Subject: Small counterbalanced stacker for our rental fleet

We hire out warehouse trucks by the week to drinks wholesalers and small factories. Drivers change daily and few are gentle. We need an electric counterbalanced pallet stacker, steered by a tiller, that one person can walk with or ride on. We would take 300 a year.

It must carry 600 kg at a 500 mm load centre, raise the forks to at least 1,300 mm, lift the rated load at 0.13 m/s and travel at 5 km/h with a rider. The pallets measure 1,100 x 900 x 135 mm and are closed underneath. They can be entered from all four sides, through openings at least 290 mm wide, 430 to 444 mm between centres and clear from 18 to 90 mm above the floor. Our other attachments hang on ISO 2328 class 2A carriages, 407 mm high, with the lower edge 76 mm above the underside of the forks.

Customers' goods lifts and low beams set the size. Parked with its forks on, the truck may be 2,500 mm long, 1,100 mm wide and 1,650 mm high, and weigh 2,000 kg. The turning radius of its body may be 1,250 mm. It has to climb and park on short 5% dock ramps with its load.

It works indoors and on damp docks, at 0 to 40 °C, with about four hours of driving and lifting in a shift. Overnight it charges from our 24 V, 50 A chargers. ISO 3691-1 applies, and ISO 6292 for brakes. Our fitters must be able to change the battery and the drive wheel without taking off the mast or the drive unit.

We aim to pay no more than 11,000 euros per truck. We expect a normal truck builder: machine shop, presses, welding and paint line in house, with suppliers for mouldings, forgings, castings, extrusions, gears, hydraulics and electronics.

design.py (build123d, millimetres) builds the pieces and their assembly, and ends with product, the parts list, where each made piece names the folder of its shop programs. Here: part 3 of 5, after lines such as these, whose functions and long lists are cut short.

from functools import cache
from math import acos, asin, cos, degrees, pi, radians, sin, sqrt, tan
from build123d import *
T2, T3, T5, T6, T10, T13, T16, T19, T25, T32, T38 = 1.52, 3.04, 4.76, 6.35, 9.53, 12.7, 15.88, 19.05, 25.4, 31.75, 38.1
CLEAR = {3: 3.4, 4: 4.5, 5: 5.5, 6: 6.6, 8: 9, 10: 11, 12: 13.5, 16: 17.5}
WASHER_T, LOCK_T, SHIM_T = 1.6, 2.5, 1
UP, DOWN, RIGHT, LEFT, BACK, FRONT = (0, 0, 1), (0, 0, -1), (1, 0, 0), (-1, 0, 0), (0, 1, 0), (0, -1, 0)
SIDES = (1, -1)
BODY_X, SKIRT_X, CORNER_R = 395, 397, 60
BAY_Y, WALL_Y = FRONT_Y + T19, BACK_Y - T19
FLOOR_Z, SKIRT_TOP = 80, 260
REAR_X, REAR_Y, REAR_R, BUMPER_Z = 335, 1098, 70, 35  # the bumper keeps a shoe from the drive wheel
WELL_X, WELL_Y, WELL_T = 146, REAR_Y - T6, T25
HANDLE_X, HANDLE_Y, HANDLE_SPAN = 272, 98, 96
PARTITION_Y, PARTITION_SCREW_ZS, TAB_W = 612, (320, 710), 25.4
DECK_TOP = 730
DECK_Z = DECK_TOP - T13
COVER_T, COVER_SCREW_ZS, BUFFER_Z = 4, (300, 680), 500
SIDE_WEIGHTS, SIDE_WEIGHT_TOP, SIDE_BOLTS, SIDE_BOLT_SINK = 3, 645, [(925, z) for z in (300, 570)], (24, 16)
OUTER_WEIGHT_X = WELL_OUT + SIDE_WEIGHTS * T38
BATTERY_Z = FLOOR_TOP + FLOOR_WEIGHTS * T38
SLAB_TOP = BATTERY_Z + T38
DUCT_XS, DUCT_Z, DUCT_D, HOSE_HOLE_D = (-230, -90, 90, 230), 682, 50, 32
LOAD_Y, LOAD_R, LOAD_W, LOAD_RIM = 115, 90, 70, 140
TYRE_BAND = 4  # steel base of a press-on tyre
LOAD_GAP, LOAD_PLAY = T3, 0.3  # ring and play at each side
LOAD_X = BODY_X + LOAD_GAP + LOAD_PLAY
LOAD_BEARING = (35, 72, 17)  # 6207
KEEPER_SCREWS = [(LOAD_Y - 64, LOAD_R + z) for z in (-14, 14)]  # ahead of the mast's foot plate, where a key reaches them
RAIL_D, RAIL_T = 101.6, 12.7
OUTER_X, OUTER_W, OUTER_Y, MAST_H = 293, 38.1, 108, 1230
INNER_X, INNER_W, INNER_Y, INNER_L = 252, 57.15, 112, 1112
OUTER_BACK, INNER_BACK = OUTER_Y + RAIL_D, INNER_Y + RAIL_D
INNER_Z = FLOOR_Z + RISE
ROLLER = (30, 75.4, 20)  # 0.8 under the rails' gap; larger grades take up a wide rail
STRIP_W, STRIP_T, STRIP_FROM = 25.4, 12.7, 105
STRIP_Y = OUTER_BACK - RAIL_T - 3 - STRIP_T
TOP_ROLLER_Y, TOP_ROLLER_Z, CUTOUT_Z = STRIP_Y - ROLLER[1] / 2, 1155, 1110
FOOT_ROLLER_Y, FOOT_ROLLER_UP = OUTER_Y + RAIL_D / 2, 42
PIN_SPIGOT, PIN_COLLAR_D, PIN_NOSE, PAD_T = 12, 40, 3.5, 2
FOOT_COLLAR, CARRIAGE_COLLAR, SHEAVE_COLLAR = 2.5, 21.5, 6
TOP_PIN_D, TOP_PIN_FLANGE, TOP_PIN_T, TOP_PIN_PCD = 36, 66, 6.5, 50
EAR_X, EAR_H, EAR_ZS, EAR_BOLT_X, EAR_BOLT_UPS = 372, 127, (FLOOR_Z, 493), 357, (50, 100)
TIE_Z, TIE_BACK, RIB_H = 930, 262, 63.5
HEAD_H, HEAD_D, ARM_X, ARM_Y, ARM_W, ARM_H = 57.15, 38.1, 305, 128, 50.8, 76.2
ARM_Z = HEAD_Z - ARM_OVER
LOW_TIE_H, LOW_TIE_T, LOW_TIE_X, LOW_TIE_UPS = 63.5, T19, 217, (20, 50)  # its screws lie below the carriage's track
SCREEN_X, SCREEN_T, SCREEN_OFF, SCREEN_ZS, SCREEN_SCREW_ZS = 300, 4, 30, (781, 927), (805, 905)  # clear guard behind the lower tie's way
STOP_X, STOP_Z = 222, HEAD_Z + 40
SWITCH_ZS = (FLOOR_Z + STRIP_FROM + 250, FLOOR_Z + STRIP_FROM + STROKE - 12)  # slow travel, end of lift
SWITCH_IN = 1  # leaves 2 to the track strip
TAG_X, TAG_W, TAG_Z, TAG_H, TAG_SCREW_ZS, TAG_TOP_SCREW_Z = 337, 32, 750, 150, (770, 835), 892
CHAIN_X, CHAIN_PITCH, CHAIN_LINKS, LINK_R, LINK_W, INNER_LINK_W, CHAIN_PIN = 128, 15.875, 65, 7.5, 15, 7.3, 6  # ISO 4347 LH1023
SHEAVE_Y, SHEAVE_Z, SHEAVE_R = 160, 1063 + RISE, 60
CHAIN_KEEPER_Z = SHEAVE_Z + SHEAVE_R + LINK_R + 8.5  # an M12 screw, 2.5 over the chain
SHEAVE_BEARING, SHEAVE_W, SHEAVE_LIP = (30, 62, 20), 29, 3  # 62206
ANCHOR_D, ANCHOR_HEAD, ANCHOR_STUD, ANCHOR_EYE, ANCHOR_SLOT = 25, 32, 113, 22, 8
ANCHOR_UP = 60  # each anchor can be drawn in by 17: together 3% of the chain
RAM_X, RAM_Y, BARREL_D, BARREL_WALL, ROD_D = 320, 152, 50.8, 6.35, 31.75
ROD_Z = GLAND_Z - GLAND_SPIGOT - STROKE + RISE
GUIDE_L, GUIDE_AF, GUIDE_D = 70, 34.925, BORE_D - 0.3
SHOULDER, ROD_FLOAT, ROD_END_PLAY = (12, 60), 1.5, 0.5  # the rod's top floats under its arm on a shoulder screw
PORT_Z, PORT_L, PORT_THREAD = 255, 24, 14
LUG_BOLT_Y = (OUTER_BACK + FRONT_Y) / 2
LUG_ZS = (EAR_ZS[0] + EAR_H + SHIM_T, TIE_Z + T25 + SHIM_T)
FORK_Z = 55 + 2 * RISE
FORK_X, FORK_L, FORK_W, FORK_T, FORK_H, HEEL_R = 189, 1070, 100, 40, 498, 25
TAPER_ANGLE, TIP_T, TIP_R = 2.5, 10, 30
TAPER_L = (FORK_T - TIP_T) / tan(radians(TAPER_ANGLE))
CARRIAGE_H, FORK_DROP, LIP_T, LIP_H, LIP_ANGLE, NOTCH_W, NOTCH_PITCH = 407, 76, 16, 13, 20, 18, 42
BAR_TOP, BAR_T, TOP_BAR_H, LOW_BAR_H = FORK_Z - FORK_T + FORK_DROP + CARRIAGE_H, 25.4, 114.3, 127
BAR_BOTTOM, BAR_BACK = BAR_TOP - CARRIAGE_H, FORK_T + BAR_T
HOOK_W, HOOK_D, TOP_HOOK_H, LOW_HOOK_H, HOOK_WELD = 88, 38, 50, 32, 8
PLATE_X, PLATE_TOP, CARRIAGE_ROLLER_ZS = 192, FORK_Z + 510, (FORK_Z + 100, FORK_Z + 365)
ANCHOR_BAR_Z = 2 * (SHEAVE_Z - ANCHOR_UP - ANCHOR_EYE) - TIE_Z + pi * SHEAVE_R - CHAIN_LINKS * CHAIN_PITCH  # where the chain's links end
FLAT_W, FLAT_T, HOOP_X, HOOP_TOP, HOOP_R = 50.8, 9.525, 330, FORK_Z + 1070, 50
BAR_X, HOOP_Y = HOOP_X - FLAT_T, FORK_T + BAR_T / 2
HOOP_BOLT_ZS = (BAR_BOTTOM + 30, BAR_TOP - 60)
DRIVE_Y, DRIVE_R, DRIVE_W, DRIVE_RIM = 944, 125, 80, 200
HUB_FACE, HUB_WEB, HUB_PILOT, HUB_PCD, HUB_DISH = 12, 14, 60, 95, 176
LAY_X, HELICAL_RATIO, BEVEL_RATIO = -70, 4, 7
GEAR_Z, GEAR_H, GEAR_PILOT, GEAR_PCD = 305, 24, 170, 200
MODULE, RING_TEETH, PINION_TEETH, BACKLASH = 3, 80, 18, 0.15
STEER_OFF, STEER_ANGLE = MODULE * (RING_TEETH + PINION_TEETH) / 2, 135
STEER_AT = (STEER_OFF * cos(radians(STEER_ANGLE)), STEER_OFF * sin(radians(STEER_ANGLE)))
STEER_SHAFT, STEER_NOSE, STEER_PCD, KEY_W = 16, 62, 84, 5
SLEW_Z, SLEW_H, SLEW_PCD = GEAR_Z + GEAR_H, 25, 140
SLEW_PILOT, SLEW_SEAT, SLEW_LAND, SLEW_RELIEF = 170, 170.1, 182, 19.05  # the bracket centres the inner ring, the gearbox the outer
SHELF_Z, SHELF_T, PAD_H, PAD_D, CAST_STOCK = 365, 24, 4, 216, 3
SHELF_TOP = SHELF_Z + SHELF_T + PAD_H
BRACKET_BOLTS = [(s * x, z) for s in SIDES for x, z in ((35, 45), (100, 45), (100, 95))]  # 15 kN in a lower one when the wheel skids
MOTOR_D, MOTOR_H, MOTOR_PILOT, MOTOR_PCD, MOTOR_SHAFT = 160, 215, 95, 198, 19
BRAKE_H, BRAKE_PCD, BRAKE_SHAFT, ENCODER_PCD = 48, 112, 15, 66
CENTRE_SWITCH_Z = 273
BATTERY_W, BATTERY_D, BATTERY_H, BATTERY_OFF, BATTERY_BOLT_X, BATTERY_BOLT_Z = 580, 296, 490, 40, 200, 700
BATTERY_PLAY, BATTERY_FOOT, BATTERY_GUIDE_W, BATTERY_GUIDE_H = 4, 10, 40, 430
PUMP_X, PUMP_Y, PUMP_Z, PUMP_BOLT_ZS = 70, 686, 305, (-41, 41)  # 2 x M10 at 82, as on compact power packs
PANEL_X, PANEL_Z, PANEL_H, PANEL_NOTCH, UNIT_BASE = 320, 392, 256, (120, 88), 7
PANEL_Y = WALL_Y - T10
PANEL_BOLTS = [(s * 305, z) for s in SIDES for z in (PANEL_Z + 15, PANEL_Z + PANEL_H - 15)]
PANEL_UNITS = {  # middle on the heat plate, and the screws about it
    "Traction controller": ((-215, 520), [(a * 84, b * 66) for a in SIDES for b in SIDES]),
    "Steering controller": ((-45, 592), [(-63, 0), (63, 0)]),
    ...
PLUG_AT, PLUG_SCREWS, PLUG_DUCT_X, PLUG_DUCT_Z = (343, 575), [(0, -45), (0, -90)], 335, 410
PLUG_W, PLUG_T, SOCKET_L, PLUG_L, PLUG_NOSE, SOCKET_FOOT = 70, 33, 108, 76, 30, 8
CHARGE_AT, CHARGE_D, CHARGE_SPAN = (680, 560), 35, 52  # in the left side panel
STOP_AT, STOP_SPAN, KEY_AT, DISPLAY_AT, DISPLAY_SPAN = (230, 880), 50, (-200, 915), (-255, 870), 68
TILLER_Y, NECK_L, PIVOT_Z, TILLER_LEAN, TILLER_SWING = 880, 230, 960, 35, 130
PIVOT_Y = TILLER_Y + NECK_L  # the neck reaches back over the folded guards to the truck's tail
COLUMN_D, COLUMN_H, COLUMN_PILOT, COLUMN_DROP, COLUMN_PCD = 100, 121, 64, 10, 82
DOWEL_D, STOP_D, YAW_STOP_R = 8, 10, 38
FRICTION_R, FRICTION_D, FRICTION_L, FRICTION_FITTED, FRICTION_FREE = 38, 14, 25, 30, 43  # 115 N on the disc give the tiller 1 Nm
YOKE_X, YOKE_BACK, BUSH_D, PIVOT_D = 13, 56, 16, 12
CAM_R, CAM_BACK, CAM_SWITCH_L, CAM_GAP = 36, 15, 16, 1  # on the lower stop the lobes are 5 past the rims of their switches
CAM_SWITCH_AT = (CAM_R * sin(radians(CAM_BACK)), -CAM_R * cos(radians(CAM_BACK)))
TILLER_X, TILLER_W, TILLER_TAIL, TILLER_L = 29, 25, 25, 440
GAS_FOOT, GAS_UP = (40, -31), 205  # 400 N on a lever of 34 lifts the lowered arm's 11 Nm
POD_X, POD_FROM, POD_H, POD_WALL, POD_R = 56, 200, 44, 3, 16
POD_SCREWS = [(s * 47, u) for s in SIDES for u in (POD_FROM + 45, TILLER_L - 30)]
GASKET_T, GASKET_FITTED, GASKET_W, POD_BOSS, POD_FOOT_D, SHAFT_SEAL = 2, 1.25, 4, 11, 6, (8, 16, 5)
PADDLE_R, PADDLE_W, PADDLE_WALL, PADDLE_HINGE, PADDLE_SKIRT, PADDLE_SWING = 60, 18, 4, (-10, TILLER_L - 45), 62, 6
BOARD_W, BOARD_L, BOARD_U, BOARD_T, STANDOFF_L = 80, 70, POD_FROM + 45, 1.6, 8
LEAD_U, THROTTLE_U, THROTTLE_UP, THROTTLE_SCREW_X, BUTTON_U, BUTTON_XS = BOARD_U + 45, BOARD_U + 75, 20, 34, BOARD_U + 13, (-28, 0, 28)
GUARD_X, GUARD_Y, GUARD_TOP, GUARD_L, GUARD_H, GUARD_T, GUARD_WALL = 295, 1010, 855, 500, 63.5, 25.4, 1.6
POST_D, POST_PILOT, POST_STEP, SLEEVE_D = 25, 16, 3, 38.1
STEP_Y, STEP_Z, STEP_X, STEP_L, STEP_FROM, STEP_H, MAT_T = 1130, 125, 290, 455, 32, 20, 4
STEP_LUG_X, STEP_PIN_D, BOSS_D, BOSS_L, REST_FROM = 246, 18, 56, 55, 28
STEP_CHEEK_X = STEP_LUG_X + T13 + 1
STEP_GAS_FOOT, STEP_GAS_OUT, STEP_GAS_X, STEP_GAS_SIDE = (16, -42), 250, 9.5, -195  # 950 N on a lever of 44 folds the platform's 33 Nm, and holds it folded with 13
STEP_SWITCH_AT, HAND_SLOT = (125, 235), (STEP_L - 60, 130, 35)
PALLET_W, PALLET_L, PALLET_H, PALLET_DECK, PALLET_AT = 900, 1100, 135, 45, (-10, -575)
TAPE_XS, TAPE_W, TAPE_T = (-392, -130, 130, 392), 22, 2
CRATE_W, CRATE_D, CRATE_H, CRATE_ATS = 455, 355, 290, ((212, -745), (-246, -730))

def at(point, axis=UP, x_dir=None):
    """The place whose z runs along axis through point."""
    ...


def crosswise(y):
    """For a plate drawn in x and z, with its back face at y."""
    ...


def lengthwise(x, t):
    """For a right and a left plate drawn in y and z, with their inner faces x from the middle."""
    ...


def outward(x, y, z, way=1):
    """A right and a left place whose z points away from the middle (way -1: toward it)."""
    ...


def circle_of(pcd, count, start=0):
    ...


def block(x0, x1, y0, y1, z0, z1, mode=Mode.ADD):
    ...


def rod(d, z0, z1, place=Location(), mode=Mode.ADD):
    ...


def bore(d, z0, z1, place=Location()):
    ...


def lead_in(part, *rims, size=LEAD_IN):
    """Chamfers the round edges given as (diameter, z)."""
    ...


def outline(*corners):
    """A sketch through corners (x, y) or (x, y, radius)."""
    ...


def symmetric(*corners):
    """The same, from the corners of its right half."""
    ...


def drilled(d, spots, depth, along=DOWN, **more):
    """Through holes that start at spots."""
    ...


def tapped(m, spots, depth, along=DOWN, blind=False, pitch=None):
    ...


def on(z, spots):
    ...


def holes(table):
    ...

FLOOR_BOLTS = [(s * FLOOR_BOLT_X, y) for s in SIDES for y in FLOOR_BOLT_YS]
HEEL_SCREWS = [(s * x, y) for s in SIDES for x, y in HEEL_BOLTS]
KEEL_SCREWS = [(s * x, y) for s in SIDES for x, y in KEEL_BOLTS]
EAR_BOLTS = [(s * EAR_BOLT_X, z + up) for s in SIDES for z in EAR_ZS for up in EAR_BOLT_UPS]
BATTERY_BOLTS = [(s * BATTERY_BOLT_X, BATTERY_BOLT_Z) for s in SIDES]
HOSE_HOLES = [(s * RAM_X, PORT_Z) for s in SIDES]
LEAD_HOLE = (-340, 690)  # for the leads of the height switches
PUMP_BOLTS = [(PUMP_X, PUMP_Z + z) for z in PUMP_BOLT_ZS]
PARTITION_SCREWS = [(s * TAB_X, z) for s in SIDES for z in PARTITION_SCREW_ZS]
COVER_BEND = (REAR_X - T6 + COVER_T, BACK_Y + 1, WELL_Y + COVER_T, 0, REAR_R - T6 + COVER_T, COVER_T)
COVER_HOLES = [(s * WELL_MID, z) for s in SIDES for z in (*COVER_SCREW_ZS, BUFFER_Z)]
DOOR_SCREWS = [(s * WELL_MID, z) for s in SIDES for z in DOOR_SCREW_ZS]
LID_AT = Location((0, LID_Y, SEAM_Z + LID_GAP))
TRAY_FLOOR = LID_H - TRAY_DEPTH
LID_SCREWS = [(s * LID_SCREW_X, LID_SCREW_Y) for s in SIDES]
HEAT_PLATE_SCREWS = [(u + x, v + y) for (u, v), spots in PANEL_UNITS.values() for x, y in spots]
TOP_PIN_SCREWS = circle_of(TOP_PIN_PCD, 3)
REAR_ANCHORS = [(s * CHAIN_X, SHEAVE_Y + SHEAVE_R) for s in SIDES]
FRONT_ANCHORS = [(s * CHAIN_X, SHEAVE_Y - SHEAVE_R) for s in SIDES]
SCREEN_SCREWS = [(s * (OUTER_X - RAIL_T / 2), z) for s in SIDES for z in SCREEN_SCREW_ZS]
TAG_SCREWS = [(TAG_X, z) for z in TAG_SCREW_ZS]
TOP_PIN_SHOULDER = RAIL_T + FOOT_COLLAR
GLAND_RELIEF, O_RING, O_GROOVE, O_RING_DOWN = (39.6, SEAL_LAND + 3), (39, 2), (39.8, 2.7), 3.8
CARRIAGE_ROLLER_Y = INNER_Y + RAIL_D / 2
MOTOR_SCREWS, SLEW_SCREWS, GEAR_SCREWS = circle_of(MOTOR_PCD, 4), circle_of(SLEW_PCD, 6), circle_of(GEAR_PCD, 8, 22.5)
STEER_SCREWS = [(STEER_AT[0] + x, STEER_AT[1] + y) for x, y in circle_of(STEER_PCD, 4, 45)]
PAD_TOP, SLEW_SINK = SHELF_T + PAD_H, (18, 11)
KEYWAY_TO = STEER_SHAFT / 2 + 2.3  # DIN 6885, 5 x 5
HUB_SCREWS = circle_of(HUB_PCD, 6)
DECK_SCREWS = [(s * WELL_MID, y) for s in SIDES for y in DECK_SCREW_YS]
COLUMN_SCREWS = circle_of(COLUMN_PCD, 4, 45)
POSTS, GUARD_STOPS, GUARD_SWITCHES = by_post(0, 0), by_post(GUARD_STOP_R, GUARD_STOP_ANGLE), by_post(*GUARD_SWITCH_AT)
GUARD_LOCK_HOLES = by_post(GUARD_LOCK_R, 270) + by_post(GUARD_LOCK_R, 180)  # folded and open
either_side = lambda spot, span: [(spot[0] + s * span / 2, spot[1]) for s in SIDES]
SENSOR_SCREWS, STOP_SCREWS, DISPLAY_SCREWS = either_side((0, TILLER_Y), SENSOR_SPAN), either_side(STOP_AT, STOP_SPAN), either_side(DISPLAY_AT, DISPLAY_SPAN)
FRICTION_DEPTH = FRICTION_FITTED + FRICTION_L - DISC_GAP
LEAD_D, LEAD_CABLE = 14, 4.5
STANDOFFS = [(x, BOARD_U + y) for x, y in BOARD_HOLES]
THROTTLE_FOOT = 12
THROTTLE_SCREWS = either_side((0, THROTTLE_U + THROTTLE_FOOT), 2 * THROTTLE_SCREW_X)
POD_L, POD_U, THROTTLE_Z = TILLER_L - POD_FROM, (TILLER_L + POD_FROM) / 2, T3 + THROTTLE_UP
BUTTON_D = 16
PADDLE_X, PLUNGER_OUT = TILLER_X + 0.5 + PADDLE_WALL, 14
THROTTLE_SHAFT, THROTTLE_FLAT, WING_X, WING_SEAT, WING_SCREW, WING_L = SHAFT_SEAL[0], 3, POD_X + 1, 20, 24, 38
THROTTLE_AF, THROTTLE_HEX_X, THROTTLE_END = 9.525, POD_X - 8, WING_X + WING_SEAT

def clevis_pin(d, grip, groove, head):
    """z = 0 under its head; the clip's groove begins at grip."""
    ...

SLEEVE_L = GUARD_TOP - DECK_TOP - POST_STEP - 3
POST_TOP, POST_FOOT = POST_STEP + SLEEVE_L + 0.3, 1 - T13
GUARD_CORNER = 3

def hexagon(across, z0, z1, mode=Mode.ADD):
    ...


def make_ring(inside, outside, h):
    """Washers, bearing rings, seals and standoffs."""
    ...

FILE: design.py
@cache
def make_clip(inside, outside, h, gap):
    with BuildPart() as p:
        add(make_ring(inside, outside, h))
        block(0, outside, -gap / 2, gap / 2, 0, h, Mode.SUBTRACT)
    return p.part


@cache
def make_dowel(d, length):
    with BuildPart() as p:
        rod(d, 0, length)
        lead_in(p, (d, 0), (d, length), size=d / 10)
    return p.part


def make_spacer(m, length, across):
    """Hexagon, with a stud at its foot and a thread in its top."""
    with BuildPart() as p:
        hexagon(across, 0, length)
        rod(m, -10, 0)
        holes(spacer_thread(m, length))
    return p.part


def spacer_thread(m, length):
    return tapped(m, [(0, 0, length)], 2.5 * m)


ANCHOR_GRIP, E_CLIP_4 = ANCHOR_D + 0.3, (4, 0.75)


def make_anchor_pin():
    return clevis_pin(CHAIN_PIN, ANCHOR_GRIP, E_CLIP_4, 2)


def make_o_ring():
    with BuildPart() as p:
        Torus((O_RING[0] + O_RING[1]) / 2, O_RING[1] / 2)
    return p.part


def make_tyre(radius, width, rim):
    with BuildPart() as p:
        rod(2 * radius, 0, width)
        fillet(p.edges().filter_by(GeomType.CIRCLE), 5)
        bore(rim + 2 * TYRE_BAND, 0, width)
    return p.part


def tyre_band(width, rim):
    return make_ring(rim - 0.2, rim + 2 * TYRE_BAND - 0.05, width)


def make_flanged_bush():
    with BuildPart() as p:
        rod(BUSH_D + 0.03, -T10, 0)
        rod(22, 0, 3)
        bore(PIVOT_D, -T10, 3)
    return p.part


def make_shaft_seal():
    """Its lip and its rubber coat are drawn free."""
    shaft, seat, width = SHAFT_SEAL
    with BuildPart() as p:
        rod(seat + 0.4, 0, width)
        bore(shaft - 0.6, 0, width)
        bore(shaft + 2, 0, width - 1.5)
    return p.part


def make_lead_grommet():
    """Drawn free: its neck presses into the hole, and its flange onto the head plate."""
    wall, barb = 2 * T3, LEAD_D + 2.6
    with BuildPart() as p:
        rod(LEAD_D + 1.4, -wall, 0)
        rod(LEAD_D + 8, -0.6, 3)
        rod(barb, -wall - 2, -wall)
        lead_in(p, (barb, -wall - 2), size=1.6)
        bore(LEAD_CABLE - 0.3, -wall - 2, 3)
    return p.part


def make_grommet(hole, wall=T19):
    with BuildPart() as p:
        rod(hole, -wall, 0)
        rod(hole + 8, 0, 3)
        rod(hole + 1.6, -wall - 2, -wall)
        lead_in(p, (hole + 1.6, -wall - 2), size=1.2)
        bore(hole - 6, -wall - 2, 3)
    return p.part


def make_key():
    with BuildPart() as p:
        block(KEYWAY_TO - 0.3 - KEY_W, KEYWAY_TO - 0.3, -KEY_W / 2, KEY_W / 2, 3, GEAR_H - 3)
    return p.part


def make_proximity_switch(m, length):
    with BuildPart() as p:
        rod(m, 0, length)
    return p.part


BUFFER_H = STEP_Y - STEP_H - T5 - COVER_BEND[2] - WASHER_T


def make_buffer():
    """The folded platform lies against two of them."""
    with BuildPart() as p:
        rod(6, -16, 0)
        rod(25, 0, BUFFER_H)
    return p.part


def make_handle():
    half, rise = HANDLE_SPAN / 2, 18
    with BuildPart() as p:
        rod(12, -half - 12, half + 12, at((0, 0, rise), RIGHT))
        for s in SIDES:
            rod(10, 0, rise, Location((s * half, 0)))
        holes(HANDLE_THREADS)
    return p.part


HANDLE_THREADS = tapped(5, on(0, either_side((0, 0), HANDLE_SPAN)), 12, UP)


def make_tube_plug():
    with BuildPart() as p:
        with BuildSketch():
            RectangleRounded(GUARD_H, GUARD_T, GUARD_CORNER)
        extrude(amount=4)
        with BuildSketch():
            RectangleRounded(GUARD_H - 2 * GUARD_WALL + 0.04, GUARD_T - 2 * GUARD_WALL + 0.04, GUARD_CORNER - GUARD_WALL + 0.02)
        extrude(amount=-12)  # it grips by ribs, which are left off
    return p.part


def make_index_bolt(thread):
    with BuildPart() as p:
        rod(16, -thread, 0)
        hexagon(19, 0, 6)
        bore(10.1, -thread, 6)
    return p.part


def make_index_pin(reach):
    """Its spring keeps it in a hole until the knob is pulled."""
    with BuildPart() as p:
        rod(10, -reach, 6)
        rod(14, 6, 13)
        rod(22, 13, 22)
        lead_in(p, (10, -reach), size=0.5)
    return p.part


VALVE_L = 28


def make_burst_valve():
    with BuildPart() as p:
        rod(PORT_THREAD, -11, 0)
        hexagon(19, 0, 16)
        rod(16, 16, VALVE_L)
        bore(6, -11, VALVE_L)
    return p.part


def make_bleed_plug():
    with BuildPart() as p:
        rod(8, -8, 0)
        hexagon(4, -4, 0, Mode.SUBTRACT)
    return p.part


CHAIN_ENDS = (TIE_Z + ANCHOR_UP + ANCHOR_EYE, ANCHOR_BAR_Z + ANCHOR_UP + ANCHOR_EYE)
CHAIN_END_L = 3 * CHAIN_PITCH + LINK_R - 1


def make_chain_end():
    """The last three links of a leaf chain, drawn in x and y from the anchor's pin; the run between the ends is among the cables."""
    with BuildPart() as p:
        for width, links, r in ((INNER_LINK_W, (0, 2), LINK_R), (LINK_W, (1,), LINK_R - 2)):
            with BuildSketch():
                with Locations(*[(0, (k + 0.5) * CHAIN_PITCH) for k in links]):
                    Rectangle(r + 1, CHAIN_PITCH)
                    with GridLocations(0, CHAIN_PITCH, 1, 2):
                        Circle(r)
            extrude(amount=width / 2, both=True)
        bore(CHAIN_PIN, -LINK_W, LINK_W)
    return p.part


# ================================================================ bought units
HOOK_LAP, HOOK_PLAY, LOW_HOOK_Z, LOCK_Y, LOCK_IN = LIP_H - 1, 0.4, BAR_BOTTOM - 1, 15, 10


def hook_section(height):
    """Drawn as it hangs on a lip whose top is at z = 0."""
    corner = LIP_T + HOOK_PLAY
    flank = corner + HOOK_LAP * tan(radians(LIP_ANGLE))
    return Plane.YZ * outline((0, 0), (corner, 0), (flank, -HOOK_LAP), (HOOK_D, -HOOK_LAP), (HOOK_D, height - HOOK_LAP, 8), (0, height - HOOK_LAP))


def make_fork():
    """ISO 2328 class 2A, as the forge sells it. Origin at the heel, on the blade's top."""
    top_hook, low_hook = Location((0, FORK_T, BAR_TOP - FORK_Z)), Location((0, FORK_T, LOW_HOOK_Z - FORK_Z), (0, 180, 0))
    with BuildPart() as p:
        side = outline((-FORK_L, 0), (-FORK_L, -TIP_T), (TAPER_L - FORK_L, -FORK_T), (FORK_T, -FORK_T, HEEL_R + FORK_T / 2), (FORK_T, FORK_H), (0, FORK_H), (0, 0, HEEL_R))
        extrude(Plane.YZ * side, FORK_W / 2, both=True)
        fillet(p.edges().filter_by(Axis.Z).group_by(Axis.Y)[0], TIP_R)
        for place, height in ((top_hook, TOP_HOOK_H), (low_hook, LOW_HOOK_H)):
            end = height - HOOK_LAP
            extrude(place * hook_section(height), HOOK_W / 2, both=True)
            extrude(place * (Plane.YZ * outline((0, end), (HOOK_WELD, end), (0, end + HOOK_WELD))), HOOK_W / 2, both=True)
        bore(10.1, -HOOK_LAP, TOP_HOOK_H, top_hook * Location((0, LOCK_Y)))
    return p.part


def make_fork_pin():
    """The fork's own latch; its spring lies in the top hook."""
    reach = TOP_HOOK_H - HOOK_LAP + LOCK_IN
    with BuildPart() as p:
        rod(10, -reach, 0)
        rod(13, 0, 11)
        rod(22, 11, 17)
        lead_in(p, (10, -reach), (22, 17), size=0.5)
    return p.part


AXLE = at((0, 0, DRIVE_R), RIGHT, BACK)
LAY = Location((LAY_X, 0))
GEARBOX_THREADS = tapped(8, on(GEAR_Z, GEAR_SCREWS), 19)
OUTPUT_THREADS = tapped(10, on(HUB_FACE, HUB_SCREWS), 16)
HELICAL_Z, INPUT_TOP = (263, 281), SHELF_Z - 7
HELICAL_R = -LAY_X / (1 + HELICAL_RATIO)


def make_gearbox():
    """The step in its drum passes the centre switch when the wheel stands straight."""
    low = 2 * DRIVE_R + 6
    with BuildPart() as p:
        rod(270, low, GEAR_Z)
        block(0, 140, -140, 140, low, GEAR_Z, Mode.SUBTRACT)
        rod(244, low, GEAR_Z)
        rod(GEAR_PILOT - 0.03, GEAR_Z, SLEW_Z + 3)
        rod(80, GEAR_Z, INPUT_TOP + 2)
        block(-108, -46, -52, 52, DRIVE_R, low)
        rod(142, -108, -46, AXLE)
        rod(110, -46, -6, AXLE)
        rod(18, -112, -108, AXLE * Location((0, -50)))
        bore(2 * (-LAY_X - HELICAL_R) + 6, HELICAL_Z[0] - 2, HELICAL_Z[1] + 2, LAY)
        bore(30.1, HELICAL_Z[0] - 2, INPUT_TOP + 2)
        bore(30.1, DRIVE_R + 55, HELICAL_Z[0], LAY)
        bore(128, -96, -50, AXLE)
        bore(45.1, -104, -6, AXLE)
        holes(GEARBOX_THREADS)
    return p.part


def make_gearbox_input():
    with BuildPart() as p:
        rod(2 * HELICAL_R - 0.4, HELICAL_Z[0], HELICAL_Z[1] + 3)
        rod(30, HELICAL_Z[1] + 3, INPUT_TOP)
        bore(MOTOR_SHAFT, INPUT_TOP - 40, INPUT_TOP)
        block(0, 12.3, -3, 3, INPUT_TOP - 40, INPUT_TOP, Mode.SUBTRACT)
    return p.part


def make_gearbox_layshaft():
    with BuildPart() as p:
        rod(2 * (-LAY_X - HELICAL_R) - 0.4, *HELICAL_Z)
        rod(30, DRIVE_R + 66, HELICAL_Z[0])
        with Locations((0, 0, DRIVE_R + 54)):
            Cone(7, 10, 24)
    return p.part


def make_gearbox_output():
    with BuildPart() as p:
        rod(45, -103, 0)
        rod(120, LAY_X + 10, -52)
        rod(120, -4, HUB_FACE)
        rod(HUB_PILOT - 0.04, HUB_FACE, HUB_FACE + HUB_WEB - 2)
        holes(OUTPUT_THREADS)
    return p.part


SLEW_THREADS = tapped(10, on(SHELF_Z - SLEW_Z, SLEW_SCREWS), 24)


def make_slew_outer():
    with BuildPart() as p:
        rod(220, 0, SLEW_H)
        bore(GEAR_PILOT, 0, SLEW_H)
        bore(SLEW_PILOT + 1, 3.5, SLEW_H)
        bore(180.2, 9.9, 20.1)
        holes(drilled(CLEAR[8], on(SLEW_H, GEAR_SCREWS), SLEW_H))
    return p.part


def make_slew_inner():
    with BuildPart() as p:
        rod(SLEW_PILOT - 0.03, 4, SHELF_Z - SLEW_Z)
        rod(180, 10, 20)
        bore(100, 0, SHELF_Z - SLEW_Z)
        holes(SLEW_THREADS)
    return p.part


MOTOR_FLANGE, TERMINAL_ANGLE = 12, -135
BRAKE_SCREWS, ENCODER_SCREWS = circle_of(BRAKE_PCD, 3, 90), circle_of(ENCODER_PCD, 2)
MOTOR_THREADS, BRAKE_THREADS = tapped(6, on(MOTOR_H, BRAKE_SCREWS), 16), tapped(4, on(BRAKE_H, ENCODER_SCREWS), 10)

def make_motor_stator():
    with BuildPart() as p:
        rod(MOTOR_D + 10, 0, MOTOR_FLANGE)
        with BuildSketch():
            for turn in (0, 90):
                SlotCenterToCenter(MOTOR_PCD, 22, rotation=turn)
        extrude(amount=MOTOR_FLANGE)
        rod(MOTOR_PILOT - 0.05, -6, 0)
        rod(MOTOR_D, 0, MOTOR_H)
        for z in range(45, 170, 16):
            with Locations((0, 0, z)):
                add(make_ring(MOTOR_D - 10, MOTOR_D, 7), mode=Mode.SUBTRACT)
        with Locations(Location((0, 0), TERMINAL_ANGLE)):
            with Locations((MOTOR_D / 2 + 5, 0, MOTOR_H - 20)):
                Box(30, 70, 36)
        bore(96, 28, MOTOR_H - 24)
        bore(25.1, -6, MOTOR_H)
        holes(MOTOR_THREADS + drilled(CLEAR[8], on(MOTOR_FLANGE, MOTOR_SCREWS), MOTOR_FLANGE))
    return p.part


def make_motor_rotor():
    """Both shaft ends are k6, with a key DIN 6885."""
    end = INPUT_TOP - 38 - SHELF_TOP
    with BuildPart() as p:
        rod(MOTOR_SHAFT + 0.01, end, 0)
        block(0, 12, -3, 3, end + 3, end + 33)
        rod(25, -6, MOTOR_H)
        rod(95, 29, MOTOR_H - 25)
        rod(BRAKE_SHAFT + 0.01, MOTOR_H, MOTOR_H + BRAKE_H + 16)
        block(0, BRAKE_SHAFT / 2 + 2, -KEY_W / 2, KEY_W / 2, MOTOR_H + 3, MOTOR_H + 21)
    return p.part


def make_brake():
    with BuildPart() as p:
        rod(130, 0, BRAKE_H)
        bore(98, 5, 13)
        bore(30, 0, BRAKE_H)
        holes(BRAKE_THREADS + drilled(CLEAR[6], on(BRAKE_H, BRAKE_SCREWS), BRAKE_H))
    return p.part


def make_brake_disc():
    with BuildPart() as p:
        rod(95, 5.2, 12.8)
        rod(28, 2, 22)
        bore(BRAKE_SHAFT, 0, 22)
        block(0, BRAKE_SHAFT / 2 + 2.3, -KEY_W / 2, KEY_W / 2, 0, 22, Mode.SUBTRACT)
    return p.part


def make_encoder_case(d, h, span, shaft):
    with BuildPart() as p:
        with BuildSketch():
            SlotCenterToCenter(span, 11)
        extrude(amount=3)
        rod(d, 0, h)
        bore(shaft + 16, 0, 6)
        bore(shaft + 8.1, 0, h)
        holes(drilled(CLEAR[4], on(3, circle_of(span, 2)), 3))
    return p.part


def encoder_rotor(shaft):
    return make_ring(shaft - 0.02, shaft + 8, 9)


GEARMOTOR_H, GEARMOTOR_FLANGE, NOSE_END, PINION_Z = 262, 10, GEAR_Z + GEAR_H + 4 - SHELF_TOP, GEAR_Z + 2
STEER_SHAFT_THREADS = tapped(6, [(0, 0, 0.5)], 16, UP)


def make_gearmotor():
    with BuildPart() as p:
        with BuildSketch():
            RectangleRounded(73, 73, 7)
        extrude(amount=GEARMOTOR_FLANGE)
        rod(STEER_NOSE - 0.05, NOSE_END, 0)
        rod(70, 0, GEARMOTOR_H - 22)
        rod(50, 0, GEARMOTOR_H)
        bore(22.1, NOSE_END, NOSE_END + 50)
        holes(drilled(CLEAR[6], on(GEARMOTOR_FLANGE, circle_of(STEER_PCD, 4, 45)), GEARMOTOR_FLANGE))
    return p.part


def make_gearmotor_shaft():
    with BuildPart() as p:
        rod(STEER_SHAFT - 0.02, 0.5, GEAR_H)
        rod(22, GEAR_H, GEAR_H + 51)
        block(KEYWAY_TO - 0.3 - KEY_W, STEER_SHAFT, 0.01 - KEY_W / 2, KEY_W / 2 - 0.01, 3, GEAR_H - 3, Mode.SUBTRACT)
        holes(STEER_SHAFT_THREADS)
    return p.part


MANIFOLD_FRONT, MANIFOLD_BACK, PUMP_POST_XS, HOSE_PORT = -52, WALL_Y - PUMP_Y, (195, 225), (-42, -62)


def make_power_pack():
    """Tank, manifold with its valves, and motor, along x; two screws pass through the manifold from the front."""
    shaft = at((0, 0, 0), RIGHT)
    with BuildPart() as p:
        block(-35, 35, MANIFOLD_FRONT, MANIFOLD_BACK, -72, 66)
        rod(127, -400, -35, shaft)
        rod(127, 35, 255, shaft)
        rod(36, 55, 85, Location((-330, 0)))
        rod(36, 66, 120, Location((0, -22)))
        for x in (-18, 18):
            rod(22, 0, 14, at((x, MANIFOLD_FRONT, 0), FRONT))
        for x in PUMP_POST_XS:
            rod(12, 60, 80, Location((x, 0)))
        holes(drilled(CLEAR[10], [(0, MANIFOLD_FRONT, z) for z in PUMP_BOLT_ZS], MANIFOLD_BACK - MANIFOLD_FRONT, BACK))
    return p.part


CELL, BATTERY_EAR_T = ((BATTERY_W - 12) / 6, (BATTERY_D - 12) / 2), 6


def make_battery():
    """Twelve cells in a steel tray. An eye in each end wall, over its middle, takes the hoist; two slotted ears hold it down."""
    half, ear, rim = BATTERY_W / 2, BATTERY_BOLT_Z - BATTERY_Z, BATTERY_H - 12
    with BuildPart() as p:
        block(-half, half, 0, BATTERY_D, 0, rim)
        chamfer(p.edges().group_by(Axis.Z)[0], BATTERY_FOOT)
        with Locations((0, BATTERY_D / 2, rim)):
            with GridLocations(*CELL, 6, 2):
                Box(CELL[0] - 3, CELL[1] - 3, 12)
                Cylinder(14, 36)
                with Locations((0, 45), (0, -45)):
                    Cylinder(9, 30)
        for place in lengthwise(half - BATTERY_EAR_T, BATTERY_EAR_T):
            with BuildSketch(Plane(place * Location((BATTERY_D / 2, rim)))):
                add(symmetric((50, 0), (28, 66, 20)))
                with Locations((0, 36)):
                    Circle(15, mode=Mode.SUBTRACT)
            extrude(amount=BATTERY_EAR_T)
        with BuildSketch(Plane.XZ):
            for x, _ in BATTERY_BOLTS:
                add(outline((x - 25, rim), (x + 25, rim), (x + 25, ear + 22, 8), (x - 25, ear + 22, 8)))
                with Locations((x, ear)):
                    SlotOverall(24, 12, rotation=90, mode=Mode.SUBTRACT)
        extrude(amount=-BATTERY_EAR_T)
    return p.part


def plug_nose(play, mode):
    """Its rib keys it to the battery's voltage and polarity."""
    block(4 - PLUG_W / 2 - play, PLUG_W / 2 - 4 + play, -PLUG_NOSE - play, 0, 4 - play, PLUG_T - 8 + play, mode)
    block(6 - play, 14 + play, -PLUG_NOSE - play, 0, 4, PLUG_T - 4 + play, mode)


def make_battery_socket():
    """The truck's half of the connector; y = 0 is its mouth."""
    with BuildPart() as p:
        block(-PLUG_W / 2, PLUG_W / 2, -SOCKET_L, 0, -SOCKET_FOOT, PLUG_T)
        plug_nose(0.02, Mode.SUBTRACT)
        holes(drilled(CLEAR[6], on(PLUG_T, PLUG_SCREWS), PLUG_T + SOCKET_FOOT))
    return p.part


def make_battery_plug():
    """Hangs on the battery's leads, and is pulled up by its handle."""
    handle = PLUG_T + 28
    with BuildPart() as p:
        block(-PLUG_W / 2, PLUG_W / 2, 0, PLUG_L, 0, PLUG_T)
        plug_nose(0, Mode.ADD)
        block(-20, 20, 25, 65, PLUG_T, handle)
        with BuildSketch(Plane.XY.offset(handle)):
            add(symmetric((20, 25), (40, 70, 15), (40, 138, 14)))
            add(symmetric((34, 78, 8), (34, 120, 8)), mode=Mode.SUBTRACT)
        extrude(amount=14)
    return p.part


POST_H = 12
UNITS = {  # base, body (width, height, depth, corner), terminal posts and their diameter, signal socket (middle, width)
    "Traction controller": ((184, 150), (152, 146, 62, 8), {"U": (-56, 52), "V": (-28, 52), "W": (0, 52), "+": (28, -52), "-": (56, -52)}, 18, (-10, -5, 116)),
    "Steering controller": ((140, 100), (112, 96, 44, 6), {"M1": (-36, 30), "M2": (-12, 30), "-": (12, 30), "+": (36, 30)}, 10, (0, -20, 56)),
    "Main contactor": ((92, 58), (58, 56, 80, 8), {"out": (-15, 0), "in": (15, 0)}, 16, None),
    "Pump contactor": ((76, 50), (48, 48, 74, 8), {"out": (-13, 0), "in": (13, 0)}, 14, None),
    "Main fuse": ((38, 120), (34, 88, 28, 4), {"in": (0, -30), "out": (0, 30)}, 16, None),
    "Fuse block": ((182, 80), (152, 76, 28, 4), {f"{row}{k + 1}": (30 * k - 60, v) for row, v in (("in", 26), ("out", -26)) for k in range(5)}, 14, None),
    "Horn": ((22, 104), (72, 72, 32, 35), {}, 0, None),
}


def make_panel_unit(name):
    base, body, posts, post_d, socket = UNITS[name]
    with BuildPart() as p:
        with BuildSketch():
            RectangleRounded(*base, 6)
        extrude(amount=UNIT_BASE)
        with BuildSketch():
            RectangleRounded(*body[:2], body[3])
        extrude(amount=body[2])
        for spot in posts.values():
            rod(post_d, body[2], body[2] + POST_H, Location(spot))
        if socket:
            x, y, w = socket
            block(x - w / 2, x + w / 2, y - 11, y + 11, body[2], body[2] + POST_H)
            block(x - 3, x + 3, y, y + 14, body[2], body[2] + POST_H)
        holes(drilled(CLEAR[6], on(UNIT_BASE, PANEL_UNITS[name][1]), UNIT_BASE))
    return p.part


STOP_THREADS = tapped(5, on(0, either_side((0, 0), STOP_SPAN)), 12)
STOP_STEM = T13 + 14


def make_disconnect():
    with BuildPart() as p:
        block(-33, 33, -30, 30, -66, 0)
        rod(12, 0, STOP_STEM)
        rod(8, STOP_STEM, STOP_STEM + 12)
        for x in (-16, 16):
            rod(14, 30, 42, at((x, 0, -38), FRONT))
        holes(STOP_THREADS)
    return p.part


KNOB_THREADS = tapped(8, [(0, 0, 0)], 15, UP)


def make_stop_knob():
    with BuildPart() as p:
        rod(44, 10, 24)
        fillet(p.edges().group_by(Axis.Z)[-1], 9)
        rod(18, 0, 10)
        holes(KNOB_THREADS)
    return p.part


def make_key_switch():
    with BuildPart() as p:
        rod(20, -T13, 0)
        rod(17, -45, 0)
        rod(28, 0, 5)
        block(-11, 11, -1.5, 1.5, 5, 32)
    return p.part


def make_display():
    with BuildPart() as p:
        rod(52, -48, 0)
        with BuildSketch():
            RectangleRounded(DISPLAY_SPAN + 14, 62, 12)
        extrude(amount=4)
        rod(54, 4, 8)
        holes(drilled(CLEAR[4], on(4, circle_of(DISPLAY_SPAN, 2)), 4))
    return p.part


CHARGE_DEPTH = 40


def make_charge_socket():
    with BuildPart() as p:
        rod(CHARGE_D - 0.5, -CHARGE_DEPTH, 0)
        with BuildSketch():
            RectangleRounded(CHARGE_SPAN + 14, 46, 12)
        extrude(amount=4)
        rod(42, 4, 14)
        holes(drilled(CLEAR[4], on(4, circle_of(CHARGE_SPAN, 2)), 4))
    return p.part


def make_button():
    with BuildPart() as p:
        rod(BUTTON_D, -22, 0)
        rod(22, 0, 5)
        fillet(p.edges().group_by(Axis.Z)[-1], 2.5)
    return p.part


PLUNGER_D, PLUNGER_STROKE = 8, 8


def make_belly_switch():
    with BuildPart() as p:
        rod(BUTTON_D, -22, 0)
        rod(21, 0, 3)
        bore(PLUNGER_D + 0.1, -8 - PLUNGER_STROKE, 3)
    return p.part


def make_belly_plunger():
    with BuildPart() as p:
        rod(PLUNGER_D, -8, PLUNGER_OUT)
        fillet(p.edges().group_by(Axis.Z)[-1], 3)
    return p.part


def make_throttle_case():
    with BuildPart() as p:
        block(-25, 25, -17, 17, -THROTTLE_UP, 17)
        block(-41, 41, THROTTLE_FOOT - 6, THROTTLE_FOOT + 5, -THROTTLE_UP, 3 - THROTTLE_UP)
        bore(15.1, -25, 25, at((0, 0, 0), RIGHT))
        bore(20.2, -8.1, 8.1, at((0, 0, 0), RIGHT))
        holes(drilled(CLEAR[3], on(3 - THROTTLE_UP, either_side((0, THROTTLE_FOOT), 2 * THROTTLE_SCREW_X)), 3))
    return p.part


def make_throttle_rotor():
    with BuildPart() as p:
        rod(15, -25, 25)
        rod(20, -8, 8)
        hexagon(THROTTLE_AF - 0.05, -25, 25, Mode.SUBTRACT)
    return p.part


def gas_spring_half(eye_w, d, length, hollow=0, eye_d=15):
    with BuildPart() as p:
        rod(d, 0, length)
        rod(eye_d, -eye_w / 2, eye_w / 2, at((0, 0, 0), RIGHT))
        bore(DOWEL_D + 0.04, -eye_w / 2, eye_w / 2, at((0, 0, 0), RIGHT))
        if hollow:
            bore(hollow, 15, length)
    return p.part


def make_gas_tube():
    return gas_spring_half(2 * (TILLER_X - T3) - 2, 15, 150, 6.1)


def make_gas_rod():
    return gas_spring_half(2 * YOKE_X - 1, 6, 130)


def make_platform_gas_tube():
    with BuildPart() as p:
        add(gas_spring_half(2 * STEP_GAS_X - 1, 10, 40, eye_d=18))
        rod(22, 36, 195)
        bore(10.1, 45, 195)
    return p.part


def make_platform_gas_rod():
    return gas_spring_half(2 * STEP_GAS_X - 1, 10, 150, eye_d=18)


# ================================================================ cargo
def make_pallet():
    low, high, mouth = 18, PALLET_H - PALLET_DECK, PALLET_H - 30
    with BuildPart() as p:
        with BuildSketch():
            RectangleRounded(PALLET_W, PALLET_L, 25)
        extrude(amount=PALLET_H)
        for plane, middle, width, half in ((Plane.XZ, 215, 290, PALLET_L / 2), (Plane.YZ, 222, 320, PALLET_W / 2)):
            for top, depth, faces in ((high, half, [plane]), (mouth, 35, [plane.offset(s * half) for s in SIDES])):
                with BuildSketch(*faces):
                    with Locations((middle, (low + top) / 2), (-middle, (low + top) / 2)):
                        RectangleRounded(width, top - low, 10)
                extrude(amount=depth, both=True, mode=Mode.SUBTRACT)
        with Locations((215, 0, low), (-215, 0, low)):
            with GridLocations(56, 132, 5, 8):
                Box(50, 124, 26, mode=Mode.SUBTRACT)
        with Locations(*[(s * 365 + s * 44, y, low) for s in SIDES for y in (-222, 222)]):
            with GridLocations(1, 52, 1, 6):
                Box(64, 46, 26, mode=Mode.SUBTRACT)
        drains = [(x, 520) for x in (108, 157, 201, 245, 289, 333)] + [(x, y) for x in (224, 311) for y in (470, 420, 370)]
        with Locations(*[(a * x, b * y, PALLET_H) for x, y in drains for a in SIDES for b in SIDES]):
            Cylinder(4, 20, mode=Mode.SUBTRACT)
        for x in TAPE_XS:
            block(x - TAPE_W / 2, x + TAPE_W / 2, 15 - PALLET_L / 2, PALLET_L / 2 - 15, PALLET_H - TAPE_T, PALLET_H, Mode.SUBTRACT)
        with Locations(*[(a * PALLET_W / 2, b * PALLET_L / 2, z) for a in SIDES for b in SIDES for z in (22, 36, 100, 114)]):
            Box(44, 44, 5, mode=Mode.SUBTRACT)
    return p.part


def make_pallet_tape():
    with BuildPart() as p:
        block(-TAPE_W / 2, TAPE_W / 2, 15 - PALLET_L / 2, PALLET_L / 2 - 15, -TAPE_T, 0)
    return p.part


def make_crate():
    inset, wall, sill, lintel, r = 13, 4, 135, CRATE_H - 48, 44
    inside, opening = (CRATE_W - 2 * (inset + wall), CRATE_D - 2 * (inset + wall)), (CRATE_W / 2 - 68, CRATE_D / 2 - 58)
    ring = lambda less: RectangleRounded(CRATE_W - 2 * less, CRATE_D - 2 * less, r - less)
    with BuildPart() as p:
        for z0, z1, less in ((0, CRATE_H, 7), (0, 12, 0), (lintel - 12, lintel - 4, 1)):  # corner posts, their feet and their ribs
            with BuildSketch(Plane.XY.offset(z0)):
                ring(less)
            extrude(amount=z1 - z0)
        with BuildSketch(Plane.XY.offset(12)):
            ring(0)
        extrude(amount=18, taper=21)
        with BuildSketch():
            Rectangle(2 * opening[0], 2 * CRATE_D)
            Rectangle(2 * CRATE_W, 2 * opening[1])
        extrude(amount=CRATE_H, mode=Mode.SUBTRACT)
        for z0, z1, less in ((0, CRATE_H, inset), (CRATE_H - 10, CRATE_H, 0), (sill - 7, sill, 8)):  # wall, rim and sill
            with BuildSketch(Plane.XY.offset(z0)):
                ring(less)
            extrude(amount=z1 - z0)
        with BuildSketch(Plane.XY.offset(8)):
            ring(inset + wall)
        extrude(amount=CRATE_H, mode=Mode.SUBTRACT)
        for plane, half in zip((Plane.XZ, Plane.YZ), opening):
            extrude(plane * symmetric((half, sill), (half, lintel, 24)), CRATE_W, both=True, mode=Mode.SUBTRACT)
        for plane, span, cells, across, rows in ((Plane.XZ, inside[0], 5, inside[1], 4), (Plane.YZ, inside[1], 4, inside[0], 5)):
            step = span / cells
            crest = [(k * step / 2 - span / 2, sill + 8 - 30 * (k % 2)) for k in range(2 * cells + 1)]
            for row in range(1, rows):
                extrude(plane.offset(across * (row / rows - 0.5)) * outline((span / 2, 8), (-span / 2, 8), *crest), 1.5, both=True)
    return p.part


# ================================================================ places
HERE = Location()
DRIVE = Location((0, DRIVE_Y, 0))
MOTOR_AT = DRIVE * Location((0, 0, SHELF_TOP))
BRAKE_AT = MOTOR_AT * Location((0, 0, MOTOR_H))
ENCODER_AT = BRAKE_AT * Location((0, 0, BRAKE_H))
GEARMOTOR_AT = DRIVE * Location((*STEER_AT, SHELF_TOP))
PINION_AT = DRIVE * Location((*STEER_AT, PINION_Z), STEER_ANGLE + 180 + 180 / PINION_TEETH)
COLUMN_AT = Location((0, TILLER_Y, DECK_TOP))
SENSOR_AT = at((0, TILLER_Y, DECK_Z), DOWN, RIGHT)
PIVOT_AT = Location((0, PIVOT_Y, PIVOT_Z))
TILLER_AT = PIVOT_AT * Rot(TILLER_LEAN, 0, 0) * Rot(0, 0, 180)
POD_AT = TILLER_AT * at((0, TILLER_W, 0), BACK, LEFT)
THROTTLE_AT = POD_AT * Location((0, THROTTLE_U, THROTTLE_Z))
GAS_TOP, GAS_LOW = (TILLER_AT * Location((0, 0, GAS_UP))).position, Vector(0, PIVOT_Y + GAS_FOOT[0], PIVOT_Z + GAS_FOOT[1])
GAS_WAY = (GAS_LOW - GAS_TOP).normalized()
STEP_AT = Location((0, STEP_Y, STEP_Z), (90, 0, 0))
STEP_GAS_TOP, STEP_GAS_LOW = (STEP_AT * Location((STEP_GAS_SIDE, STEP_GAS_OUT))).position, Vector(STEP_GAS_SIDE, STEP_Y + STEP_GAS_FOOT[0], STEP_Z + STEP_GAS_FOOT[1])
STEP_GAS_WAY = (STEP_GAS_LOW - STEP_GAS_TOP).normalized()
PADDLE_AT = (TILLER_AT * Location((0, *PADDLE_HINGE))).position
PANEL_AT = crosswise(WALL_Y)
PARTITION_AT = crosswise(PARTITION_Y + T3)
UNIT_ATS = {name: crosswise(PANEL_Y) * Location(spot) for name, (spot, _) in PANEL_UNITS.items()}
BATTERY_SOCKET = PARTITION_AT * Location((*PLUG_AT, T3 + SOCKET_FOOT))
CHARGE_SOCKET = at((-BODY_X, *CHARGE_AT), LEFT, UP)
TURNED_OVER = Rot(0, 180, 0)

shifted = lambda places, z: [p * Location((0, 0, z)) for p in places]
spots_on = lambda place, z, spots, axis=UP: [place * at((x, y, z), axis) for x, y in spots]
flat_pair = lambda z, t: [Location((0, 0, z)), Location((0, 0, z + t)) * TURNED_OVER]

EARS = [p for z in EAR_ZS for p in (Location((0, 0, z)), Location((0, 2 * LUG_BOLT_Y, z), 180))]
LOAD_WHEELS = outward(LOAD_X, LOAD_Y, LOAD_R)
LOAD_BEARINGS = [w * Location((0, 0, z)) for w in LOAD_WHEELS for z in (0, LOAD_W - LOAD_BEARING[2])]
WHEEL_RINGS = [w * Location((0, 0, z)) for w in LOAD_WHEELS for z in (-LOAD_GAP, LOAD_W)]
RAMS = [Location((s * RAM_X, RAM_Y, 0)) for s in SIDES]
PORTS = [r * at((0, BARREL_D / 2, PORT_Z), BACK) for r in RAMS]
FOOT_PINS = outward(INNER_X, FOOT_ROLLER_Y, INNER_Z + FOOT_ROLLER_UP)
TOP_PINS = outward(OUTER_X, TOP_ROLLER_Y, TOP_ROLLER_Z, -1)
CARRIAGE_PINS = [p for z in CARRIAGE_ROLLER_ZS for p in outward(PLATE_X, CARRIAGE_ROLLER_Y, z)]
ROLLERS = shifted(FOOT_PINS, FOOT_COLLAR) + shifted(CARRIAGE_PINS, CARRIAGE_COLLAR) + shifted(TOP_PINS, TOP_PIN_SHOULDER)
PADS = shifted(ROLLERS, ROLLER[2] + PIN_NOSE)
SHEAVE_BEARINGS = outward(CHAIN_X - SHEAVE_BEARING[2] / 2, SHEAVE_Y, SHEAVE_Z)
SHAFT_CLIPS = shifted(ROLLERS[:6] + SHEAVE_BEARINGS, ROLLER[2] + 0.05)
SHEAVE_PLATE_X = CHAIN_X - SHEAVE_BEARING[2] / 2 - SHEAVE_COLLAR
ANCHOR_SEATS = [Location((*p, TIE_Z)) for p in REAR_ANCHORS] + [Location((*p, ANCHOR_BAR_Z)) for p in FRONT_ANCHORS]
ANCHOR_PINS = [p * at((-s * ANCHOR_D / 2, 0, ANCHOR_UP + ANCHOR_EYE), (s, 0, 0), BACK) for p, s in zip(ANCHOR_SEATS, SIDES * 2)]
ANCHOR_CLIPS = [at((p * Location((0, 0, ANCHOR_GRIP + 0.02))).position, p.z_axis.direction, BACK) for p in ANCHOR_PINS]
TOP_HOOKS = [Location((s * FORK_X, FORK_T, BAR_TOP)) for s in SIDES]
FORK_LOCKS = [h * Location((0, LOCK_Y, TOP_HOOK_H - HOOK_LAP)) for h in TOP_HOOKS]
GUARDS = [Location((*p, DECK_TOP), 90 - s * 90) for p, s in zip(POSTS, SIDES)]
GUARD_ARMS = [g * at((SLEEVE_D / 2, (SLEEVE_D + GUARD_T) / 2, POST_STEP + SLEEVE_L - GUARD_H / 2), LEFT, UP) for g in GUARDS]
TUBE_PLUGS = [a * p for a in GUARD_ARMS for p in (TURNED_OVER, Location((0, 0, GUARD_L)))]
GUARD_LOCKS = spots_on(HERE, DECK_TOP + POST_STEP + T13, GUARD_LOCK_HOLES[:2])
FRICTION_AT = COLUMN_AT * Location((0, FRICTION_R, COLUMN_H - FRICTION_DEPTH))
PIN_HEADS = lambda spots, grip: [at(p + (grip / 2, 0, 0), LEFT) for p in spots]
PIN_CLIPS = lambda spots, grip, way=DOWN: [at(p - (grip / 2 + 0.02, 0, 0), LEFT, way) for p in spots]
SCREEN_SPACERS = [at((x, OUTER_BACK, z), BACK) for x, z in SCREEN_SCREWS]
BATTERY_SPACERS = [at((x, BAY_Y, z), BACK) for x, z in BATTERY_BOLTS]
STEP_PINS = outward(STEP_CHEEK_X + T13 + BOSS_L + 0.5, STEP_Y, STEP_Z, -1)
SIDE_BOLT_SEATS = [p for y, z in SIDE_BOLTS for p in outward(OUTER_WEIGHT_X + T32 - SIDE_BOLT_SINK[1], y, z)]
MAST_BOLT_SEATS, FLOOR_BOLT_SEATS = [at((x, OUTER_BACK, z), FRONT) for x, z in EAR_BOLTS], spots_on(HERE, SLAB_TOP, FLOOR_BOLTS)
COVER_SEATS = lambda zs: [at((x, COVER_BEND[2], z), BACK) for x, z in COVER_HOLES if z in zs]
LID_SEATS = spots_on(LID_AT, TRAY_FLOOR, LID_SCREWS)
POST_ENDS = [Location((*p, DECK_TOP + POST_TOP)) for p in POSTS] + [at((*p, DECK_Z), DOWN) for p in POSTS]
HEIGHT_SWITCHES = [at((RAIL_T + SWITCH_IN - OUTER_X, STRIP_Y + STRIP_T / 2, z), LEFT) for z in SWITCH_ZS]
CENTRE_SWITCH = at((0, DRIVE_Y - 137, CENTRE_SWITCH_Z), FRONT)
STEP_SWITCH = at((STEP_SWITCH_AT[0], STEP_Y - STEP_H - T5 - 2.5, STEP_SWITCH_AT[1]), FRONT)
GUARD_SENSORS = spots_on(HERE, DECK_TOP + POST_STEP - 2, GUARD_SWITCHES, DOWN)
SWITCH_NUTS = (shifted(HEIGHT_SWITCHES, RAIL_T + SWITCH_IN) + [at((0, WALL_Y, CENTRE_SWITCH_Z), FRONT), at((STEP_SWITCH_AT[0], WELL_Y, STEP_SWITCH_AT[1]), FRONT)]
               + spots_on(HERE, DECK_Z, GUARD_SWITCHES, DOWN))
BUTTONS = spots_on(POD_AT, T3 + POD_H, [(x, BUTTON_U) for x in BUTTON_XS])
BELLY_AT = POD_AT * at((0, TILLER_L, THROTTLE_Z), BACK, RIGHT)
WINGS = [THROTTLE_AT * at((s * WING_X, 0, 0), (s, 0, 0), UP) for s in SIDES]
BUSHES = outward(YOKE_X + T10, PIVOT_Y, PIVOT_Z)
CAM_SWITCHES, CAM_SWITCH_NUTS = ([PIVOT_AT * p for p in outward(x, *CAM_SWITCH_AT, -1)] for x in (TILLER_X - T3 - CAM_GAP, YOKE_X))
DUCTS = [at((x, WALL_Y, DUCT_Z), FRONT) for x in DUCT_XS]
HOSE_GROMMETS = [at((x, BAY_Y, z), BACK) for x, z in HOSE_HOLES + [LEAD_HOLE]]
PALLET = Location((*PALLET_AT, FORK_Z + PALLET_DECK - PALLET_H))

# Screws that bear load are 10.9, and get medium thread locker where they have no lock washer; it also seals the threads through the head plate.
SCREWS = {
    "Floor bolt": ("ISO4762 M12x130", shifted(FLOOR_BOLT_SEATS, LOCK_T)),
    "Side bolt": ("ISO4762 M12x150", shifted(SIDE_BOLT_SEATS, LOCK_T)),
    "Heel bolt": ("ISO10642 M12x55", spots_on(HERE, FLOOR_Z - T38, HEEL_SCREWS, DOWN)),
    "Keel bolt": ("ISO10642 M12x55", spots_on(HERE, FLOOR_Z - T38, KEEL_SCREWS, DOWN)),
    "Door screw": ("ISO10642 M6x20", spots_on(crosswise(REAR_Y), 0, DOOR_SCREWS, DOWN)),
    "Keeper screw": ("ISO4762 M8x20", [p for y, z in KEEPER_SCREWS for p in outward(BODY_X - T16 - T5, y, z, -1)]),
    "Mast bolt": ("ISO4762 M12x45", shifted(MAST_BOLT_SEATS, LOCK_T)),
    "Top pin screw": ("ISO10642 M6x16", [s for p in TOP_PINS for s in spots_on(p, -TOP_PIN_T, TOP_PIN_SCREWS, DOWN)]),
    "Tie screw": ("ISO10642 M10x30", [at((s * LOW_TIE_X, INNER_BACK + LOW_TIE_T, INNER_Z + z), BACK) for s in SIDES for z in LOW_TIE_UPS]),
    "Carriage stop": ("ISO4762 M12x70", [at((s * STOP_X, INNER_BACK + HEAD_D, STOP_Z), BACK) for s in SIDES]),
    "Lug screw": ("ISO4762 M10x25", [Location((s * RAM_X, LUG_BOLT_Y, z + T10)) for s in SIDES for z in LUG_ZS]),
    "Rod screw": ("ISO7379 M10x76", shifted(RAMS, ARM_Z + SHOULDER[1])),
    "Chain keeper": ("ISO4017 M12x55", outward(SHEAVE_PLATE_X - T19, SHEAVE_Y, CHAIN_KEEPER_Z, -1)),
    "Mast guard screw": ("ISO7380 M6x16", shifted(SCREEN_SPACERS, SCREEN_OFF + SCREEN_T + WASHER_T)),
    "Guide screw": ("ISO4762 M12x90", [r * at((0, 0, ROD_Z - GUIDE_L), DOWN) for r in RAMS]),
    "Plate screw": ("ISO7380 M6x8", spots_on(crosswise(OUTER_Y + 10), T6 + T2, TAG_SCREWS)),
    "Top plate screw": ("ISO7380 M3x6", spots_on(crosswise(OUTER_Y + 10), T6 + T2, [(TAG_X, TAG_TOP_SCREW_Z)])),
    "Backrest bolt": ("ISO4762 M10x25", [p for z in HOOP_BOLT_ZS for p in outward(HOOP_X, HOOP_Y, z)]),
    "Pump screw": ("ISO4762 M10x160", [at((x, PUMP_Y + MANIFOLD_FRONT, z), FRONT) for x, z in PUMP_BOLTS]),
    "Unit screw": ("ISO4762 M6x16", spots_on(PANEL_AT, T10 + UNIT_BASE, HEAT_PLATE_SCREWS)),
    "Panel screw": ("ISO4762 M8x25", spots_on(PANEL_AT, T10, PANEL_BOLTS)),
    "Battery screw": ("ISO4017 M10x25", shifted(BATTERY_SPACERS, BATTERY_OFF + BATTERY_EAR_T + 4)),
    "Partition screw": ("ISO4762 M6x10", spots_on(PARTITION_AT, T3, PARTITION_SCREWS)),

    "Plug screw": ("ISO4762 M6x55", spots_on(BATTERY_SOCKET, PLUG_T, PLUG_SCREWS)),
    "Socket screw": ("ISO7380 M4x10", spots_on(CHARGE_SOCKET, 4, circle_of(CHARGE_SPAN, 2))),
    "Wheel screw": ("ISO4762 M10x30", spots_on(DRIVE * AXLE, HUB_FACE + HUB_WEB, HUB_SCREWS)),
    "Gear screw": ("ISO4762 M8x65", spots_on(DRIVE, SLEW_Z + SLEW_H, GEAR_SCREWS)),
    "Slew screw": ("ISO4762 M10x35", spots_on(DRIVE, SHELF_TOP - SLEW_SINK[1], SLEW_SCREWS)),
    "Motor screw": ("ISO4762 M8x30", spots_on(MOTOR_AT, MOTOR_FLANGE, MOTOR_SCREWS)),
    "Brake screw": ("ISO4762 M6x60", spots_on(BRAKE_AT, BRAKE_H, BRAKE_SCREWS)),
    "Encoder screw": ("ISO4762 M4x10", spots_on(ENCODER_AT, 3, ENCODER_SCREWS)),
    "Bracket bolt": ("ISO10642 M12x40", [at((x, WALL_Y, SHELF_Z + z), FRONT) for x, z in BRACKET_BOLTS]),
    "Pinion screw": ("ISO4762 M6x16", [PINION_AT * at((0, 0, -WASHER_T), DOWN)]),
    "Gearmotor screw": ("ISO4762 M6x20", spots_on(DRIVE, SHELF_TOP + GEARMOTOR_FLANGE, STEER_SCREWS)),
    "Column screw": ("ISO4762 M8x25", spots_on(COLUMN_AT, -T13, COLUMN_SCREWS, DOWN)),
    "Sensor screw": ("ISO4762 M4x10", spots_on(HERE, DECK_Z - 3, SENSOR_SCREWS, DOWN)),
    "Throttle screw": ("ISO4762 M3x6", spots_on(POD_AT, T3 + 3, THROTTLE_SCREWS)),
    "Wing screw": ("ISO4762 M3x10", shifted(WINGS, WING_SCREW)),
    "Board screw": ("ISO7045 M3x6", spots_on(POD_AT, STANDOFF_L + BOARD_T, STANDOFFS)),
    "Shell screw": ("TAPPING 3.5x13", spots_on(POD_AT, 0, POD_SCREWS, DOWN)),
    "Post screw": ("ISO7380 M10x20", shifted(POST_ENDS, 4)),
    "Guard stop": ("ISO4762 M8x12", spots_on(HERE, DECK_TOP, GUARD_STOPS)),
    "Disconnect screw": ("ISO10642 M5x20", spots_on(HERE, DECK_TOP, STOP_SCREWS)),
    "Display screw": ("ISO7380 M4x12", spots_on(HERE, DECK_TOP + 4, DISPLAY_SCREWS)),
    "Deck screw": ("ISO10642 M8x25", spots_on(HERE, DECK_TOP, DECK_SCREWS)),
    "Cover screw": ("ISO7380 M6x16", shifted(COVER_SEATS(COVER_SCREW_ZS), WASHER_T)),
